Hello,

We sell tools to saddlers, shoe repairers and home leatherworkers, and we need a revolving hole punch for belts and straps, squeezed in one hand. It should make six round holes, from 2 to 4.5 mm in half-millimetre steps. The user picks a size by feel, and it must stay picked.

The largest hole in 3 mm belt leather should take a squeeze of no more than 300 N, and every size should cut clean through first time. A stitched buckle end needs an opening of at least 10 mm. The hole must be able to sit 15 mm in from the strap's edge. Smaller hands matter to us, so the open handles may spread 95 mm at most at their ends. Please stay under 255 mm long and 270 g.

The tool should open again by itself and get rid of its own waste. In a drawer it must stay shut without harm to the cutting edges. Reckon on 10,000 holes in its life, and on damp sheds and sweaty hands.

We expect to take 200,000 a year. It is a middle-priced tool, so cost matters, but it must not feel flimsy. You make pressed-steel hand tools, so dies can be paid for over that run. We know that your tumbling barrels take only small parts, and that there is no time for fitting joints by hand at the bench.

Regards,
Purchasing, leathercraft tools

## Design

**What the hand has to deliver**

The cut sets everything else. A 4.5 mm hole in 3 mm leather has a wall of π × 4.5 × 3 = 42 mm². I take 10 to 16.5 N/mm² for belt leather, which gives 420 to 700 N, and I design for 700 N. With 300 N from the hand, the hand must work about 2.3 times as far from the pivot as the cutter does.

I first consider a pivot at the nose, with the cutter between pivot and hand. The leverage is good, but the handle ends would lie about 230 mm from the pivot. The 13° that the strap opening needs would move them 52 mm. Added to about 51 mm across the shut handles, that breaks the 95 mm limit. The strap could also enter only from the side. Crossed levers with the pivot behind the cutter leave the front open, and 175 mm handles move only 40 mm. Handles of 153 mm would put the middle of the grip pattern 97 mm from the pivot, where the cut takes nearly 380 N. The longer ones put it at 123 mm.

The cutter stands 51 mm from the pivot. Each millimetre closer saves about 6 N of grip but costs a millimetre of throat. At 51 mm a flat strap slides in almost 17 mm past the hole's centre before it meets the jaw.

**Two levers that pass through each other**

Solid bars are the obvious levers. The moment at the pivot is 700 N × 51 mm = 35.7 N·m. An 8 × 9 mm bar carries that at 330 MPa, but two of them 230 mm long weigh about 260 g. The wheel adds some 40 g, and the limit is 270 g. Forgings could taper, but their slots would need milling.

I fold both levers from 1.5 mm S355 sheet into channels. The round backs suit the palm, and the open ends already form a fork for the wheel. The inner lever is 12 mm wide. The outer one is 15.4 mm wide at the joint, which leaves 0.2 mm on each side, and narrows to 12 mm at the handle and jaw. Its back has a window there, and the inner lever passes through it.

At this volume blanking and forming dies pay. The holes are pierced and reamed after forming, so that they line up. The levers are too long for the tumbler, so their cut edges are broken in polishing, before chrome. Shallow crosses, 0.3 mm deep, are coined into the backs for grip.

The pivot carries about 700 + 300 = 1,000 N. Its rivet has a 5.9 mm shank and a shoulder that stops inside the outer lever's far wall. Setting the tail therefore clamps that wall only, and the joint swings without adjustment.

**A wheel whose waste falls through its middle**

Six tubes point outward from a hub of 30 mm diameter, with their edges on a 28.5 mm radius. Each tube's axis crosses the wheel's axle, so a cut puts no turning load on the index. With the handles shut, the working tube stands square on the anvil.

The tubes are 42CrMo4, turned, hardened and ground to a bevel. Behind the bevel the largest has 6.2 mm² of wall, so 700 N gives 114 MPa. Screwed tubes could be replaced, but they would mean 1.2 million tapped sockets a year. Mine have a knurled shank, 6.08 mm over the knurl, pressed into a 6 mm socket. A flat-faced collar takes the cut on a spot-faced seat.

Each slug pushes the last one inward, and the bore is 0.2 mm wider behind the cutting length to let them slide. A solid axle would block them. A fixed hollow axle would have a running face for a slug to jam across. So the axle is a tube with a 13 mm bore and six 5.5 mm openings. It is pressed into the hub and turns with it in the two cheeks. Slugs drop out of its open ends.

**Holding the size**

A ball and coil spring would need depth, and the cheek is only 1.5 mm thick. I use a leaf of 0.8 mm hardened C45, screwed outside the cheek. Its V nose reaches through a window into 90° notches in the hub's face. The nose rests on both flanks, so there is no play. The notches lie between the tubes, because only 1.3 mm of hub covers each socket and the notches are 3 mm deep. I estimate 10 N at a tube's tip to turn the wheel on; this needs a trial.

**Anvil, spring and latch**

The anvil is brass, which is softer than the tubes and spares their edges. Its face is flat over 8 mm, against 4.6 mm for the largest edge.

A torsion spring of 1.6 mm wire sits round the pivot rivet, with one leg in each handle. It gives 1.8 N at the handle ends when open and 2.5 N when shut. Opening ends at 13°, when a hook on the outer lever's far wall meets the tail of the latch rivet.

The latch is a small plate of DC01 steel on the inner lever. Its bent tab drops behind a tooth on the outer lever's near wall and holds the levers 1.5° from shut. The working tube then stands 51 × sin 1.5° = 1.3 mm off the anvil. A bought wave washer, pressed from 3.8 to 2.5 mm, loads the latch with about 28 N, so it stays where the thumb leaves it. The only other bought part is the leaf's M3 × 4 screw.

**Putting it together**

The anvil is staked into the jaw. The inner lever goes through the window, the spring slides in between the handles, and the pivot rivet is driven and set. In the same nest the washer, latch and latch rivet follow. Apart from this, the six tubes are pressed into the hub in order of size. The wheel slides between the cheeks, and the axle is pressed in from the near side up to its shoulder. Its thin lip is then flared outside the far cheek. The leaf and its screw go on last.

**Check against the request**

- Six sizes, 2 to 4.5 mm: met, by the drilled bores.
- Size picked by feel and kept: to be tested. The six notches give the places, but the 10 N click is an estimate.
- No fitting at the bench: met in layout, as the rivets' shoulders set the play.
- Squeeze of 300 N: met by the sum, at the top of my cut estimate. On the middle of the grip pattern, at 123 mm, it takes 700 × 51 / 123 = 290 N, plus about 4 N for the spring. Friction in the pivot, at a coefficient of 0.15, adds 0.15 × 1,000 × 2.95 / 123 = 4 N, which makes 298 N. The margin is thin, and a hand held nearer the pivot needs more; the 700 N itself still needs a trial.
- Clean cut first time: to be tested. An error of 0.2 mm between the leaf's screw and nose, at 12 mm radius, tilts a tube by 1°. That lifts one side of the largest edge by 0.08 mm and can leave a slug hanging, so the tolerance on that length has to be worked out before release.
- Opening of 10 mm: met, 11.1 mm at the nearest point.
- Hole 15 mm from the edge: met, nearly 17 mm.
- Handle spread of 95 mm: met, 90 mm.
- Length and mass: met without the sleeve, about 253 mm shut and 249 g. That leaves the sleeve about 2 mm at the front and 21 g.
- Opens by itself and sheds its waste: met in layout; slug flow is to be tested.
- Stays shut without harm to the edges: missed. The latch and the return spring keep the working tube 1.3 mm off the anvil, but the other five edges are uncovered and can knock against tools in the drawer. A sleeve that slips from the front over jaw and wheel together must come with the tool; its shape has to be worked out and its hold there tried, and it adds a part to the price.
- 10,000 holes: to be tested. The jaw's root is the weak place, at an estimated 346 MPa against a yield of 355 MPa, and I expect some 85,000 heavy cuts from it. The root of the latch's tooth may yield slightly at the first heavy cut; its 1.6 mm radius must grow, unless a fatigue sum shows that it lasts.
- Damp: to be tested. The levers are chromed, the axle is zinc plated, and the small steel parts are only blackened and oiled.
- Must not feel flimsy: to be tested in the hand.
- Cost: not costed.

I fit no stripper, so the user pulls the leather off the tube by hand.

The model below has no sleeve for jaw and wheel. I won't release it for tooling until that is put right.

design.py (build123d, millimetres) builds the pieces and their assembly, and ends with product, the parts list, where each made piece names the folder of its shop programs. Its other words: bodies: what moves as one, the first standing still; joins: how the copies of a body hold; joints: a tree, each at 0 in the pose drawn; after: joints that move first; holds_by: the pair that keeps a setting, or hand, or load; flexible: thin and springy; stops: copies that meet at the end of a range; followers: pushed along until they touch; springs: their two ends; order: each copy with the way it comes from, and how far; show: about six seconds of the product at work; stands: false if it is held, hung or bolted down; set: formed after fitting; limbs: a latch, tab or flap that bends as part of its piece; yearly: how many are made in a year; spec: the ratings, loads, sizes and flows of such a product.

FILE: design.py
"""Revolving punch pliers for leather: two pressed channel levers and a turret of six tubes."""
from functools import cache
from math import cos, radians, sqrt, tan

from build123d import *


# Levers. Both are drawn shut, about the pivot, with z = 0 in their middle plane. Outlines are lists of corners (x, y, radius).
SHEET = 1.5
WIDTH, SIDE_PLAY = 12, 0.2
JOINT_WIDTH = WIDTH + 2 * (SIDE_PLAY + SHEET)
BACK_R, JAW_R = 5, 3
STROKE = 13
PIVOT_HOLE, TENON_HOLE = 6, 5  # the rivet's shoulder bears inside the far wall
REACH = 51  # pivot to the working tube's axis
NOSE_X = 60
GRIP_X, GRIP_PITCH, GRIP_COUNT = -123, 11, 9
GRIP_LINE, GRIP_ANGLE, GRIP_DEPTH = (13.5, 0.7), 48, 0.3  # the grip is a row of plain crosses

# Turret
TURRET = Vector(REACH, -22)
CHEEK_D, TIP_R = 30, 28.5
BORES = (4.5, 4, 3.5, 3, 2.5, 2)
INDEX = 360 / len(BORES)
PUNCH_ANGLES = [90 - i * INDEX for i in range(len(BORES))]
HUB_D, HUB_BORE, HUB_CHAMFER = 30, 15, 0.3
HUB_WIDTH = WIDTH - 2 * (SHEET + SIDE_PLAY)
SOCKET_D, SPOT_FACE = 6, (7.2, 0.5)
NOTCH_DEPTH, NOTCH_END = 3, 10  # six radial 90 degree V notches in the hub's near face
ARROW_DEPTH = 0.3  # stamped in the near cheek; its corners are (distance from the axle, angle, radius)
ARROW = [(12, 32, 0), (10.2, 0, 0), (11.3, 0, 0), (11.3, -14, 20), (11.3, -28, 0), (12.7, -28, 0), (12.7, -14, 20), (12.7, 0, 0), (13.8, 0, 0)]

# Axle. It is pressed into the hub up to its shoulder and turns with it, so the slugs cross no running face.
FIT = 0.1  # comes off the journals, the rivets' shanks and the tenons
NEAR_HOLE, FAR_HOLE = 16, HUB_BORE  # the cheeks' bearings
SEAT_D = HUB_BORE + 0.06  # press fit
AXLE_BORE, SLUG_HOLE = 13, 5.5
RIM_D, RIM_H, RIM_RS = 18, 1, (1.2, 0.7)
JOURNAL_END = WIDTH / 2 + SIDE_PLAY  # rim and lip stand clear of the cheeks
LIP_BORE, LIP_FLARE = 14, 1  # the thin lip is flared 45 degrees outside the far cheek

# Punch tubes, from the inner end of the shank to the edge
PUNCH_LENGTH = 19
SHANK_D, SHANK_LEAD = SOCKET_D + 0.08, (0.6, 0.2)  # over a straight knurl, whose hard teeth cut their own seat in the hub
COLLAR_D, COLLAR_H = 7, 1.5  # square on both sides: one to seat on, one to press on
SEAT_Z = PUNCH_LENGTH - (TIP_R - HUB_D / 2 + SPOT_FACE[1])
FOOT_DS, NECK_DS = (6, 5.8, 5.6, 5.4, 5.2, 5), (5.3, 4.9, 4.5, 4.1, 3.7, 3.3)
BEVEL, EDGE_LAND = 30, 0.05
THROAT, RELIEF, DRILL_POINT = 5, 0.2, 118  # the bore widens behind the edge
SOCKETS = [Rot(Z=angle) * Pos(X=TIP_R - PUNCH_LENGTH) * Rot(Y=90) for angle in PUNCH_ANGLES]

# Anvil
ANVIL_D, ANVIL_H, ANVIL_EDGE = 9, 3, 0.5
ANVIL_HOLE, ANVIL_TAIL = 4, (5.5, 1.2, 0.3)
ANVIL_SEAT = TURRET.Y + TIP_R + ANVIL_H

# Index leaf, about its screw. Its blade is made flat; the V nose of its tongue sits on both flanks of a notch and holds the blade up.
# The blade's slight bow is drawn as one bend at its root
LEAF_T, LEAF_ANGLE, LEAF_REACH, LEAF_ROOT, LEAF_BEND_R, LEAF_RISE = 0.8, -30, 38, 4, 1.2, 3
TONGUE_W, TONGUE_R = 4, 12  # width, and distance from the axle
LEAF_PLACE = Pos(TURRET) * Rot(Z=LEAF_ANGLE) * Pos(-LEAF_REACH, -TONGUE_R)
SCREW_D, SCREW_LENGTH, LEAF_HOLE = 3, 4, 3.05  # M3, tapped in the near wall; the close hole locates the leaf
TONGUE_WINDOW, TONGUE_WINDOW_X = (10, 4.6), 36.2
NOSE_R, NOSE_SLOPE, NOSE_TOE = LEAF_BEND_R + LEAF_T, 48, 3.8
NOSE = Vector(LEAF_REACH, NOSE_R * (sqrt(2) - 1 / cos(radians(NOSE_SLOPE))) - SHEET - SIDE_PLAY - NOTCH_DEPTH)
KNEE = Axis((LEAF_ROOT, 0), Vector(1, tan(radians(LEAF_RISE)))).intersect(Axis(NOSE, Vector(-1, tan(radians(NOSE_SLOPE)))))
LEAF_BLADE = [(28.5, TONGUE_W / 2, 3), (21.5, 5.5, 3), (-3, 5.5, 2), (-9, -7.5, 2), (18, -TONGUE_W / 2, 50)]

# Latch, about its rivet. Its plate lies over the outer lever, and the upper half of its nose is bent down as a tab.
LATCH_PLACE = Pos(-22, 5.5) * Rot(Z=28)
LATCH_T, LATCH_NOSE, LATCH_BEND_R = 1.5, 14, 0.8
TAB_SIDES, TAB_DROP = (-1.5, 2.3), LATCH_BEND_R + LATCH_T
LATCH_PLATE = [(10, TAB_SIDES[1], 3), (-4.5, 5.5, 4.4), (-4.5, -3.2, 4.4), (4.5, -6.7, 2), (LATCH_NOSE, -6.7, 0.8)]
LATCH_THROW, LATCH_BACK = 11.5, 193.6  # the tab meets the outer lever's edge at both ends of its swing
LATCH_HOLE, LATCH_TENON_HOLE = 5, 4  # the rivet crosses both walls and is set from outside
WASHER, WASHER_GAP = (6, 7.6), TAB_DROP + SIDE_PLAY  # 3.8 high when free; it presses the latch up against the rivet's head
LATCH_GRIP = WIDTH - SHEET + WASHER_GAP + LATCH_T

# Rivet heads: (diameter, height, height of the edge)
PIVOT_HEAD, LATCH_HEAD = (12.5, 3.5, 0.3), (7.5, 1.7, 0.3)
PIVOT_TAIL, LATCH_TAIL = (8, 2, 0.3), (6, 2, 1.7)
MID = JOINT_WIDTH / 2 + PIVOT_TAIL[1]

# Return spring
WIRE, COIL_R, COIL_PITCH, COILS, PRELOAD = 1.6, 4.3, 1.7, 3, 30
UPPER_LEG, LOWER_LEG = (32, 158), (36, 221.1)  # length, direction
COIL_WRAP = COILS * 360 + 180 - (LOWER_LEG[1] - UPPER_LEG[1])
COIL_HEIGHT = COIL_PITCH * COIL_WRAP / 360


def toward(radius, angle):
    return Vector(radius, 0).rotate(Axis.Z, angle)


def on(place, x, y):
    """A point of a placed piece, as (x, y) of the lever."""
    return tuple((place * Pos(x, y)).position)[:2]


# Each channel has the line of its back, a half plan (x, z, radius), and a side outline that it is trimmed to.
FORM_TAIL, FORM_FRONT, FORM_DEPTH, FORM_LAP = -182, 72, 50, 4
TURRET_BACK = [(FORM_TAIL, 18.9, 0), (-75, 21, 1200), (FORM_FRONT, 14.5, 0)]
TURRET_PLAN = [(FORM_TAIL, WIDTH / 2, 0), (FORM_FRONT, WIDTH / 2, 0)]
TURRET_SIDE = [
    (*on(Pos(TURRET) * Rot(Z=110), CHEEK_D / 2, 0), 0), (28.5, -14, 22), (-3.5, 13.3, 8), (-17.5, 15, 8), (-23, 25, 0),  # neck
    (-174.5, 25, 0), (-174.5, 17.6, 3), (-166, 8.3, 12), (-72, 8, 250), (-32, 3.3, 35), (0, -18, 70),  # handle
    (33, -30.8, 8), (43, -41.3, 4), (48, -37, 3), (TURRET.X, TURRET.Y - CHEEK_D / 2, 0)]  # lobe round the tongue's window
HANDLE_BACK = [(FORM_TAIL, -30.9, 0), (-78, -35, 330), (-18, -20.2, 30), (FORM_LAP, -15.8, 0)]
HANDLE_PLAN = [(FORM_TAIL, WIDTH / 2, 0), (-52, WIDTH / 2, 60), (-32, JOINT_WIDTH / 2, 60), (FORM_LAP, JOINT_WIDTH / 2, 0)]
JAW_BACK = [(-FORM_LAP, -17.4, 0), (13.5, -10, 8), (23, 2.2, 6), (42, ANVIL_SEAT, 20), (FORM_FRONT, ANVIL_SEAT, 0)]
JAW_PLAN = [(-FORM_LAP, JOINT_WIDTH / 2, 0), (19, JOINT_WIDTH / 2, 25), (31, WIDTH / 2, 25), (NOSE_X, WIDTH / 2, 5.5)]
ANVIL_SIDE = [
    (24, 19.5, 80), (65, 15.5, 0), (65, 0, 0),  # jaw
    (32, 0, 0), (30, 3.8, 0), (20.5, 1.8, 14), (13.5, -5.5, 10), (-18.5, -17, 4), (-22, -38, 0),  # window
    (-176, -38, 0), (-176, -29.1, 5), (-170.5, -21.3, 8), (-88, -21.3, 350), (-38, -10.2, 35), (-19.6, 2, 8)]  # handle
GULLET_D, GULLET_PLACE = 11, Pos(20.8, 0.5) * Rot(Z=35) * Rot(X=90)  # the jaw's back ends in a round notch with a blunt edge

# The anvil lever's two walls differ where their upper edges cross the turret lever.
# The near one has a tooth that the latch's tab drops behind
LOCK_PLAY = 1.5  # degrees that the latched levers stand from shut
TOOTH = [(-11, 7.2, 5), (-6.3, 7.4, 1.6), (-8.9, 10.7, 0.6), (-4.5, 12, 10)]
# The far one has a hook that lands on the latch rivet's tail and ends the opening
STUD, STUD_R = Rot(Z=-STROKE) * LATCH_PLACE * Rot(Z=-42), (LATCH_TAIL[0] + FIT) / 2
HOOK = [(*on(STUD, 3.6, STUD_R), 3), (*on(STUD, -3, STUD_R), 1.5), (*on(STUD, -3, 7.5), 2.5), (-12, 18, 10), (-2, 12.7, 10)]


def rounded(corners):
    """A face from corners (x, y, radius)."""
    with BuildSketch() as outline:
        with BuildLine():
            FilletPolyline([c[:2] for c in corners], radius=[c[2] for c in corners], close=True)
        make_face()
    return outline.face()


def trough(back, plan, rim, radius, inset):
    """What a channel encloses, from its back to y = rim: inset 0 gives its outside, SHEET its inside."""
    with BuildPart() as body:
        with BuildSketch():
            add(rounded([*back, (back[-1][0], rim, 0), (back[0][0], rim, 0)]))
            offset(amount=-inset, kind=Kind.INTERSECTION)
        extrude(amount=JOINT_WIDTH, both=True)
        with BuildSketch(Plane.XZ):
            add(rounded(plan + [(x, -z, r) for x, z, r in reversed(plan)]))
            offset(amount=-inset, kind=Kind.INTERSECTION)
        extrude(amount=abs(rim), both=True, mode=Mode.INTERSECT)
        backs = body.faces().filter_by(lambda face: face.normal_at().Y * rim < -1)
        fillet(backs.edges().filter_by(Axis.Z, reverse=True), radius - inset)
    return body.part


@cache
def turret_form(inset):
    return trough(TURRET_BACK, TURRET_PLAN, -FORM_DEPTH, BACK_R, inset)


@cache
def anvil_form(inset):
    with BuildPart() as form:
        add(trough(HANDLE_BACK, HANDLE_PLAN, FORM_DEPTH, BACK_R, inset).split(Plane.YZ, Keep.BOTTOM))
        add(trough(JAW_BACK, JAW_PLAN, FORM_DEPTH, JAW_R, inset).split(Plane.YZ, Keep.TOP))
    return form.part


def gripped(form, way):
    """The form with a row of crosses coined into its back; way is the y that points into the channel."""
    with BuildPart() as lines:
        with BuildSketch(Plane.XZ):
            with Locations((GRIP_X, 0)), GridLocations(GRIP_PITCH, 0, GRIP_COUNT, 1):
                for angle in (GRIP_ANGLE, -GRIP_ANGLE):
                    Rectangle(*GRIP_LINE, rotation=angle)
        extrude(amount=FORM_DEPTH, dir=(0, -way, 0))
        add(form.translate((0, way * GRIP_DEPTH, 0)), mode=Mode.SUBTRACT)
    return form - lines.part


def turret_side():
    with BuildSketch() as side:
        add(rounded([*TURRET_SIDE, (TURRET.X, TURRET.Y, 0)]))
        with Locations(TURRET):
            Circle(CHEEK_D / 2)
    return side.face()


def arrow():
    """What the marking punch sinks into the near cheek."""
    with BuildPart() as mark:
        with BuildSketch(Plane.XY.offset(WIDTH / 2)), Locations(TURRET):
            add(rounded([(*on(Rot(Z=angle), distance, 0), radius) for distance, angle, radius in ARROW]))
        extrude(amount=ARROW_DEPTH, dir=(0, 0, -1))
    return mark.part


def tongue_window():
    length, width = TONGUE_WINDOW
    return [(*on(LEAF_PLACE, TONGUE_WINDOW_X + i * length / 2, j * width / 2), 0.8) for i, j in ((-1, -1), (1, -1), (1, 1), (-1, 1))]


def make_turret_lever():
    with BuildPart() as lever:
        add(gripped(turret_form(0), -1))
        add(turret_form(SHEET), mode=Mode.SUBTRACT)
        extrude(turret_side(), amount=WIDTH, both=True, mode=Mode.INTERSECT)
        Hole(PIVOT_HOLE / 2)
        for bearing, rivet, way in ((NEAR_HOLE, LATCH_HOLE, 1), (FAR_HOLE, LATCH_TENON_HOLE, -1)):
            with BuildSketch():
                with Locations(TURRET):
                    Circle(bearing / 2)
                with Locations(LATCH_PLACE):
                    Circle(rivet / 2)
            extrude(amount=way * WIDTH, mode=Mode.SUBTRACT)
        with BuildSketch():  # near wall only
            add(rounded(tongue_window()))
            with Locations(LEAF_PLACE):
                Circle(SCREW_D / 2)
        extrude(amount=WIDTH, mode=Mode.SUBTRACT)
        add(arrow(), mode=Mode.SUBTRACT)
    return lever.part


def make_anvil_lever():
    with BuildPart() as lever:
        add(gripped(anvil_form(0), 1))
        add(anvil_form(SHEET), mode=Mode.SUBTRACT)
        with BuildPart(mode=Mode.INTERSECT):
            for edge, hole, way in ((TOOTH, PIVOT_HOLE, 1), (HOOK, TENON_HOLE, -1)):
                with BuildSketch():
                    add(rounded(ANVIL_SIDE + edge))
                    Circle(hole / 2, mode=Mode.SUBTRACT)
                extrude(amount=JOINT_WIDTH, dir=(0, 0, way))
        with Locations(GULLET_PLACE):
            Hole(GULLET_D / 2, JAW_R + SHEET)
        with Locations(Pos(REACH, ANVIL_SEAT) * Rot(X=90)):
            Hole(ANVIL_HOLE / 2, 2 * SHEET)
    return lever.part


def make_hub():
    with BuildPart() as hub:
        with BuildSketch():
            Circle(HUB_D / 2)
            Circle(HUB_BORE / 2, mode=Mode.SUBTRACT)
        extrude(amount=HUB_WIDTH / 2, both=True)
        chamfer(hub.edges().filter_by(GeomType.CIRCLE).group_by(SortBy.RADIUS)[-1], HUB_CHAMFER)
        with Locations([place * Pos(Z=SEAT_Z + SPOT_FACE[1]) for place in SOCKETS]):
            CounterBoreHole(SOCKET_D / 2, SPOT_FACE[0] / 2, SPOT_FACE[1], (HUB_D - HUB_BORE) / 2 + 1)
        with BuildPart(mode=Mode.PRIVATE) as notch:
            with BuildSketch(Plane.YZ):
                Polygon((0, -NOTCH_DEPTH), (NOTCH_DEPTH, 0), (-NOTCH_DEPTH, 0), align=None)
            extrude(amount=HUB_D / 2)
            Cone(0, NOTCH_DEPTH, NOTCH_DEPTH, align=(Align.CENTER, Align.CENTER, Align.MAX))
        with Locations((0, 0, HUB_WIDTH / 2)), PolarLocations(NOTCH_END, len(BORES)):
            add(notch.part, mode=Mode.SUBTRACT)
    return hub.part


def punch_outside(bore):
    """(r, z) of a tube's outside, from the shank's end to the edge."""
    size = BORES.index(bore)
    foot, neck, edge = FOOT_DS[size] / 2, NECK_DS[size] / 2, bore / 2 + EDGE_LAND
    shank, collar = SHANK_D / 2, COLLAR_D / 2
    return [(shank - SHANK_LEAD[1], 0), (shank, SHANK_LEAD[0]), (shank, SEAT_Z), (collar, SEAT_Z), (collar, SEAT_Z + COLLAR_H),
            (foot, SEAT_Z + COLLAR_H), (neck, PUNCH_LENGTH - (neck - edge) / tan(radians(BEVEL))), (edge, PUNCH_LENGTH)]


def make_punch(bore):
    step = RELIEF / 2 / tan(radians(DRILL_POINT / 2))
    inside = [(bore / 2, PUNCH_LENGTH), (bore / 2, PUNCH_LENGTH - THROAT + step), ((bore + RELIEF) / 2, PUNCH_LENGTH - THROAT), ((bore + RELIEF) / 2, 0)]
    with BuildPart() as punch:
        with BuildSketch(Plane.XZ):
            Polygon(*punch_outside(bore), *inside, align=None)
        revolve()
    return punch.part


def make_axle(flare=LIP_FLARE, lip=LIP_FLARE):
    """flare and lip: how far the lip stands out, across the axis and along it. Before it is set it is straight and longer."""
    near, seat, far, bore = (NEAR_HOLE - FIT) / 2, SEAT_D / 2, (FAR_HOLE - FIT) / 2, AXLE_BORE / 2
    shoulder, top, end = HUB_WIDTH / 2, JOURNAL_END + RIM_H, -JOURNAL_END - lip
    with BuildPart() as axle:
        with BuildSketch(Plane.XZ):
            add(rounded([(bore, top, RIM_RS[0]), (RIM_D / 2, top, RIM_RS[1]), (RIM_D / 2, JOURNAL_END, 0), (near, JOURNAL_END, 0), (near, shoulder, 0),  # rim, near journal
                         (seat, shoulder, 0), (seat, 0.3 - shoulder, 0), (far, -shoulder, 0), (far, -JOURNAL_END, 0),  # seat with its lead-in, far journal
                         (far + flare, end, 0), (LIP_BORE / 2 + flare, end - flare / 4, 0), (LIP_BORE / 2, -JOURNAL_END - flare / 4, 0),  # lip
                         (LIP_BORE / 2, 0.5 - JOURNAL_END, 0), (bore, 1 - JOURNAL_END, 0)]))
        revolve()
        with Locations([Rot(Z=angle) * Pos(X=seat) * Rot(Y=90) for angle in PUNCH_ANGLES]):
            Hole(SLUG_HOLE / 2, 2)
    return axle.part


def dome(head, z, way):
    """Half the section of a rivet head that stands on z."""
    radius, height = head[0] / 2, head[1] - head[2]
    ball = (radius ** 2 + height ** 2) / (2 * height)
    with BuildSketch() as half:
        with BuildLine():
            Polyline((0, z + way * head[1]), (0, z), (radius, z), (radius, z + way * head[2]))
            RadiusArc((radius, z + way * head[2]), (0, z + way * head[1]), -way * ball)
        make_face()
    return half.sketch


def stepped(*steps):
    """Half the section of a shank, from steps (diameter, from z, to z)."""
    with BuildSketch() as half:
        for diameter, low, high in steps:
            with Locations((0, low)):
                Rectangle(diameter / 2, high - low, align=Align.MIN)
    return half.sketch


def shoulder_rivet(head, shank, grip, tenon, tail):
    """A rivet whose head stands on z = 0 and whose tenon is set in one wall."""
    with BuildPart() as rivet:
        with BuildSketch(Plane.XZ):
            add(stepped((shank, -grip, 0), (tenon, -grip - SHEET, -grip)))
            add([dome(head, 0, 1), dome(tail, -grip - SHEET, -1)])
        revolve()
    return rivet.part


def make_pivot_rivet():
    return shoulder_rivet(PIVOT_HEAD, PIVOT_HOLE - FIT, JOINT_WIDTH - SHEET, TENON_HOLE - FIT, PIVOT_TAIL)


def make_latch_rivet():
    return shoulder_rivet(LATCH_HEAD, LATCH_HOLE - FIT, LATCH_GRIP, LATCH_TENON_HOLE - FIT, LATCH_TAIL)


def make_anvil():
    with BuildPart() as anvil:
        with BuildSketch(Plane.XZ):
            add(stepped((ANVIL_D, 0, ANVIL_H), (ANVIL_HOLE - FIT, -SHEET, 0)))
            add(dome(ANVIL_TAIL, -SHEET, -1))
        revolve()
        fillet(anvil.edges().sort_by(Axis.Z)[-1], ANVIL_EDGE)
    return anvil.part


def make_index_leaf():
    with BuildPart() as leaf:
        with BuildSketch(Plane.XZ):
            with BuildLine():
                FilletPolyline((-10, 0), (LEAF_ROOT, 0), KNEE, NOSE, NOSE + toward(NOSE_TOE, NOSE_SLOPE), radius=[NOSE_R, LEAF_BEND_R, NOSE_R])
                offset(amount=LEAF_T, side=Side.LEFT)
            make_face()
        extrude(amount=WIDTH, both=True)
        with BuildSketch():
            add(rounded([(REACH, TONGUE_W / 2, 0), *LEAF_BLADE, (REACH, -TONGUE_W / 2, 0)]))
            Circle(LEAF_HOLE / 2, mode=Mode.SUBTRACT)
        extrude(amount=WIDTH, both=True, mode=Mode.INTERSECT)
    return leaf.part


def make_latch():
    low, high = TAB_SIDES
    root = LATCH_NOSE - LATCH_T - LATCH_BEND_R
    with BuildPart() as latch:
        with BuildSketch():
            add(rounded([*LATCH_PLATE, (LATCH_NOSE, low, 0), (root, low, 0), (root, high, 0)]))
            Circle(LATCH_HOLE / 2, mode=Mode.SUBTRACT)
        extrude(amount=LATCH_T, dir=(0, 0, 1))
        with BuildSketch(Plane.XZ.offset(-high)):
            inner = LATCH_NOSE - LATCH_T
            add(rounded([(root - 1, 0, 0), (inner, 0, LATCH_BEND_R), (inner, -TAB_DROP, 0),
                         (LATCH_NOSE, -TAB_DROP, 0), (LATCH_NOSE, LATCH_T, LATCH_BEND_R + LATCH_T), (root - 1, LATCH_T, 0)]))
        extrude(amount=high - low, dir=(0, -1, 0))
    return latch.part


def make_latch_washer():
    with BuildPart() as washer:
        with BuildSketch():
            Circle(WASHER[1] / 2)
            Circle(WASHER[0] / 2, mode=Mode.SUBTRACT)
        extrude(amount=WASHER_GAP)
    return washer.part


def spring_leg(leg, side):
    """Root and tip of a leg; side 1 is the upper one, in the turret lever."""
    length, direction = leg
    root = toward(COIL_R, direction - 90 * side) + Vector(0, 0, side * COIL_HEIGHT / 2)
    return root, root + toward(length, direction)


def make_return_spring():
    legs = spring_leg(LOWER_LEG, -1), spring_leg(UPPER_LEG, 1)
    coil = Pos(Z=-COIL_HEIGHT / 2) * Rot(Z=LOWER_LEG[1] + 90) * Helix(COIL_PITCH, COIL_HEIGHT, COIL_R)
    with BuildPart() as spring:
        with BuildSketch(Plane(coil @ 0, z_dir=coil % 0)):
            Circle(WIRE / 2)
        sweep(path=coil, is_frenet=True)
        for end, (root, tip) in zip(spring.faces().filter_by(GeomType.PLANE).sort_by(Axis.Z), legs):
            extrude(end, amount=(tip - root).length, dir=tip - root)
    return spring.part


def make_leaf_screw():
    """ISO 7045 M3 x 4, pan head with a cross recess."""
    with BuildPart() as screw:
        with BuildSketch(Plane.XZ):
            add(stepped((SCREW_D, -SCREW_LENGTH, 0)))
            add(rounded([(0, 0, 0), (2.8, 0, 0), (2.8, 1.9, 1), (1.2, 2.4, 2), (0, 2.4, 0)]))
        revolve()
        with BuildSketch(Plane.XY.offset(2.4)):
            for angle in (0, 90):
                Rectangle(3.2, 0.8, rotation=angle)
        extrude(amount=-1.6, taper=8, mode=Mode.SUBTRACT)
    return screw.part

if __name__ == "__main__":
    frame = Pos(0, 0, MID)
    opened = frame * Rot(Z=STROKE)
    wheel = frame * Pos(TURRET)
    wall = frame * Pos(Z=WIDTH / 2)
    assembly = Compound(children=[
        frame * make_turret_lever(),  # Turret lever-1
        opened * make_anvil_lever(),  # Anvil lever-1
        opened * Pos(REACH, ANVIL_SEAT) * Rot(X=90) * make_anvil(),  # Anvil-1
        opened * Pos(Z=JOINT_WIDTH / 2) * make_pivot_rivet(),  # Pivot rivet-1
        frame * make_return_spring(),  # Return spring-1
        wheel * make_hub(),  # Hub-1
        wheel * make_axle(),  # Axle-1
        wheel * SOCKETS[0] * make_punch(BORES[0]),  # Punch 4.5 mm-1
        wheel * SOCKETS[1] * make_punch(BORES[1]),  # Punch 4 mm-1
        wheel * SOCKETS[2] * make_punch(BORES[2]),  # Punch 3.5 mm-1
        wheel * SOCKETS[3] * make_punch(BORES[3]),  # Punch 3 mm-1
        wheel * SOCKETS[4] * make_punch(BORES[4]),  # Punch 2.5 mm-1
        wheel * SOCKETS[5] * make_punch(BORES[5]),  # Punch 2 mm-1
        wall * LEAF_PLACE * make_index_leaf(),  # Index leaf-1
        wall * LEAF_PLACE * Pos(Z=LEAF_T) * Rot(Z=30) * make_leaf_screw(),  # Leaf screw-1
        wall * LATCH_PLACE * Pos(Z=WASHER_GAP) * make_latch(),  # Latch-1
        wall * LATCH_PLACE * make_latch_washer(),  # Latch washer-1
        wall * LATCH_PLACE * Pos(Z=WASHER_GAP + LATCH_T) * make_latch_rivet(),  # Latch rivet-1
    ])

PUNCHES = [f"Punch {bore:g} mm" for bore in BORES]
LIFT = Vector(0, 0, MID)
CUT_FORCE, HAND_FORCE = 700, 300  # newtons, for the largest hole in belt leather
product = {
    "name": "Revolving punch pliers",
    "yearly": 200000,
    "pieces": {
        "Turret lever": {"folder": "turret_lever", "material": "structural steel S355", "finish": "chrome"},
        "Anvil lever": {"folder": "anvil_lever", "material": "structural steel S355", "finish": "chrome"},
        "Anvil": {"folder": "anvil", "material": "brass C260", "finish": "brass", "set": True},
        "Pivot rivet": {"folder": "pivot_rivet", "material": "cold-heading steel C10C", "finish": "blackened steel", "set": True},
        "Return spring": {"folder": "return_spring", "material": "spring steel", "finish": "blackened steel", "flexible": True},
        "Hub": {"folder": "hub", "material": "free-cutting steel 11SMnPb30", "finish": "blackened steel"},
        "Axle": {"folder": "axle", "material": "mild steel S235", "finish": "zinc steel", "set": True},
        **{name: {"folder": f"punch_{bore * 10:.0f}", "material": "alloy steel 42CrMo4", "finish": "blackened steel"} for name, bore in zip(PUNCHES, BORES)},
        "Index leaf": {"folder": "index_leaf", "material": "steel C45", "finish": "blackened steel", "flexible": True},
        "Leaf screw": {"bought": "ISO7045 M3x4", "finish": "blackened steel"},
        "Latch": {"folder": "latch", "material": "steel DC01", "finish": "blackened steel"},
        "Latch washer": {"bought": "four-turn wave spring washer 6 x 7.6, free height 3.8, 30 N at 2.4", "material": "spring steel", "finish": "blackened steel", "flexible": True},
        "Latch rivet": {"folder": "latch_rivet", "material": "cold-heading steel C10C", "finish": "blackened steel", "set": True},
    },
    "bodies": {
        "turret lever": ["Turret lever-1"],
        "anvil lever": ["Anvil lever-1", "Anvil-1", "Pivot rivet-1"],
        "turret": ["Hub-1", "Axle-1", *[f"{name}-1" for name in PUNCHES]],
        "latch": ["Latch-1"],
    },
    "joins": [
        ["Anvil-1", "Anvil lever-1", "stake"],
        ["Pivot rivet-1", "Anvil lever-1", "stake"],
        ["Latch rivet-1", "Turret lever-1", "stake"],
        ["Axle-1", "Hub-1", "press"],
        *[[f"{name}-1", "Hub-1", "press"] for name in PUNCHES],
    ],
    "joints": [
        {"name": "squeeze", "type": "hinge", "on": "turret lever", "moves": "anvil lever", "at": LIFT, "axis": [0, 0, -1], "range": [0, STROKE]},
        {"name": "index", "type": "hinge", "on": "turret lever", "moves": "turret", "at": TURRET + LIFT, "axis": [0, 0, 1], "holds_by": ["pawl", "Hub-1"]},
        {"name": "lock", "type": "hinge", "on": "turret lever", "moves": "latch", "at": LATCH_PLACE.position + LIFT, "axis": [0, 0, -1], "range": [-LATCH_BACK, LATCH_THROW],
         "after": {"squeeze": STROKE}, "holds_by": ["Latch washer-1", "Latch-1"]},
    ],
    "stops": [
        {"joint": "squeeze", "at": 0, "between": ["Anvil lever-1", "Latch rivet-1"]},
        {"joint": "squeeze", "at": STROKE, "between": ["Anvil-1", f"{PUNCHES[0]}-1"]},
        {"joint": "lock", "at": -LATCH_BACK, "between": ["Latch-1", "Anvil lever-1"]},
        {"joint": "lock", "at": LATCH_THROW, "between": ["Latch-1", "Anvil lever-1"]},
    ],
    "limbs": [{"name": "pawl", "of": "Index leaf-1", "box": [[LEAF_ROOT, -8, -5], [45, 8, 3]], "at": [*on(LEAF_PLACE, LEAF_ROOT, 0), MID + (WIDTH + LEAF_T) / 2],
               "axis": toward(1, LEAF_ANGLE - 90), "range": [0, 4]}],
    "followers": [{"joint": "pawl", "between": ["pawl", "Hub-1"], "toward": -1}],
    "springs": [{"copy": "Return spring-1", "from": ["turret lever", spring_leg(UPPER_LEG, 1)[1] + LIFT], "to": ["anvil lever", spring_leg(LOWER_LEG, -1)[1] + LIFT]}],
    "order": [
        {"put": ["Turret lever-1"]},
        {"group": "jaw", "steps": [{"put": ["Anvil lever-1"]}, {"put": ["Anvil-1"], "from": toward(1, STROKE - 90), "travel": 10}]},
        {"put": ["@jaw"], "path": [toward(30, 150), toward(172, 175.7)]},
        {"put": ["Return spring-1"], "from": toward(1, 190), "travel": 183},
        {"put": ["Pivot rivet-1"], "from": [0, 0, 1], "travel": 25},  # one nest holds the levers against the spring while both rivets are set
        {"put": ["Latch washer-1"], "from": [0, 0, 1], "travel": 12},
        {"put": ["Latch-1"], "from": [0, 0, 1], "travel": 12},
        {"put": ["Latch rivet-1"], "from": [0, 0, 1], "travel": 25},
        {"group": "wheel", "steps": [{"put": ["Hub-1"]}, *[{"put": [f"{name}-1"], "from": toward(1, angle), "travel": 10} for name, angle in zip(PUNCHES, PUNCH_ANGLES)]]},
        {"put": ["@wheel"], "from": toward(1, LEAF_ANGLE), "travel": 55},
        # The press holds the wheel by its tubes and the axle by one slug opening; the flaring punch then bottoms on a pilot through the bore
        {"put": ["Axle-1"], "from": [0, 0, 1], "travel": 20},
        {"put": ["Index leaf-1"], "from": [0, 0, 1], "travel": 10},
        {"put": ["Leaf screw-1"], "from": [0, 0, 1], "travel": 12},
    ],
    "show": [
        {"move": {"squeeze": STROKE}, "seconds": 0.8},
        {"move": {"squeeze": 0}, "seconds": 0.6},
        {"move": {"index": 2 * INDEX}, "seconds": 1.6},
        {"move": {"squeeze": STROKE}, "seconds": 0.8},
        {"move": {"lock": LATCH_THROW - 1}, "seconds": 0.6},
        {"move": {"squeeze": STROKE - LOCK_PLAY}, "seconds": 0.8},  # the hand lets go, and the tooth rests on the latch's tab
        {"move": {"squeeze": STROKE}, "seconds": 0.6},
        {"move": {"lock": 0}, "seconds": 0.6},
        {"move": {"squeeze": 0}, "seconds": 0.8},
    ],
    "stands": False,
    "spec": {
        "size": [251, None, None],
        "grams": 249,
        "work": [{"drive": "squeeze", "by": "hand", "out": "squeeze", "travel": STROKE, "newtons": CUT_FORCE * REACH}],
        "loads": [{"on": f"{PUNCHES[0]}-1", "newtons": CUT_FORCE, "way": [0, -1, 0]},
                  {"on": "Anvil lever-1", "newtons": HAND_FORCE, "way": toward(1, 90 + STROKE), "at": [*on(Rot(Z=STROKE), GRIP_X, -32.5), MID]}],
    },
}
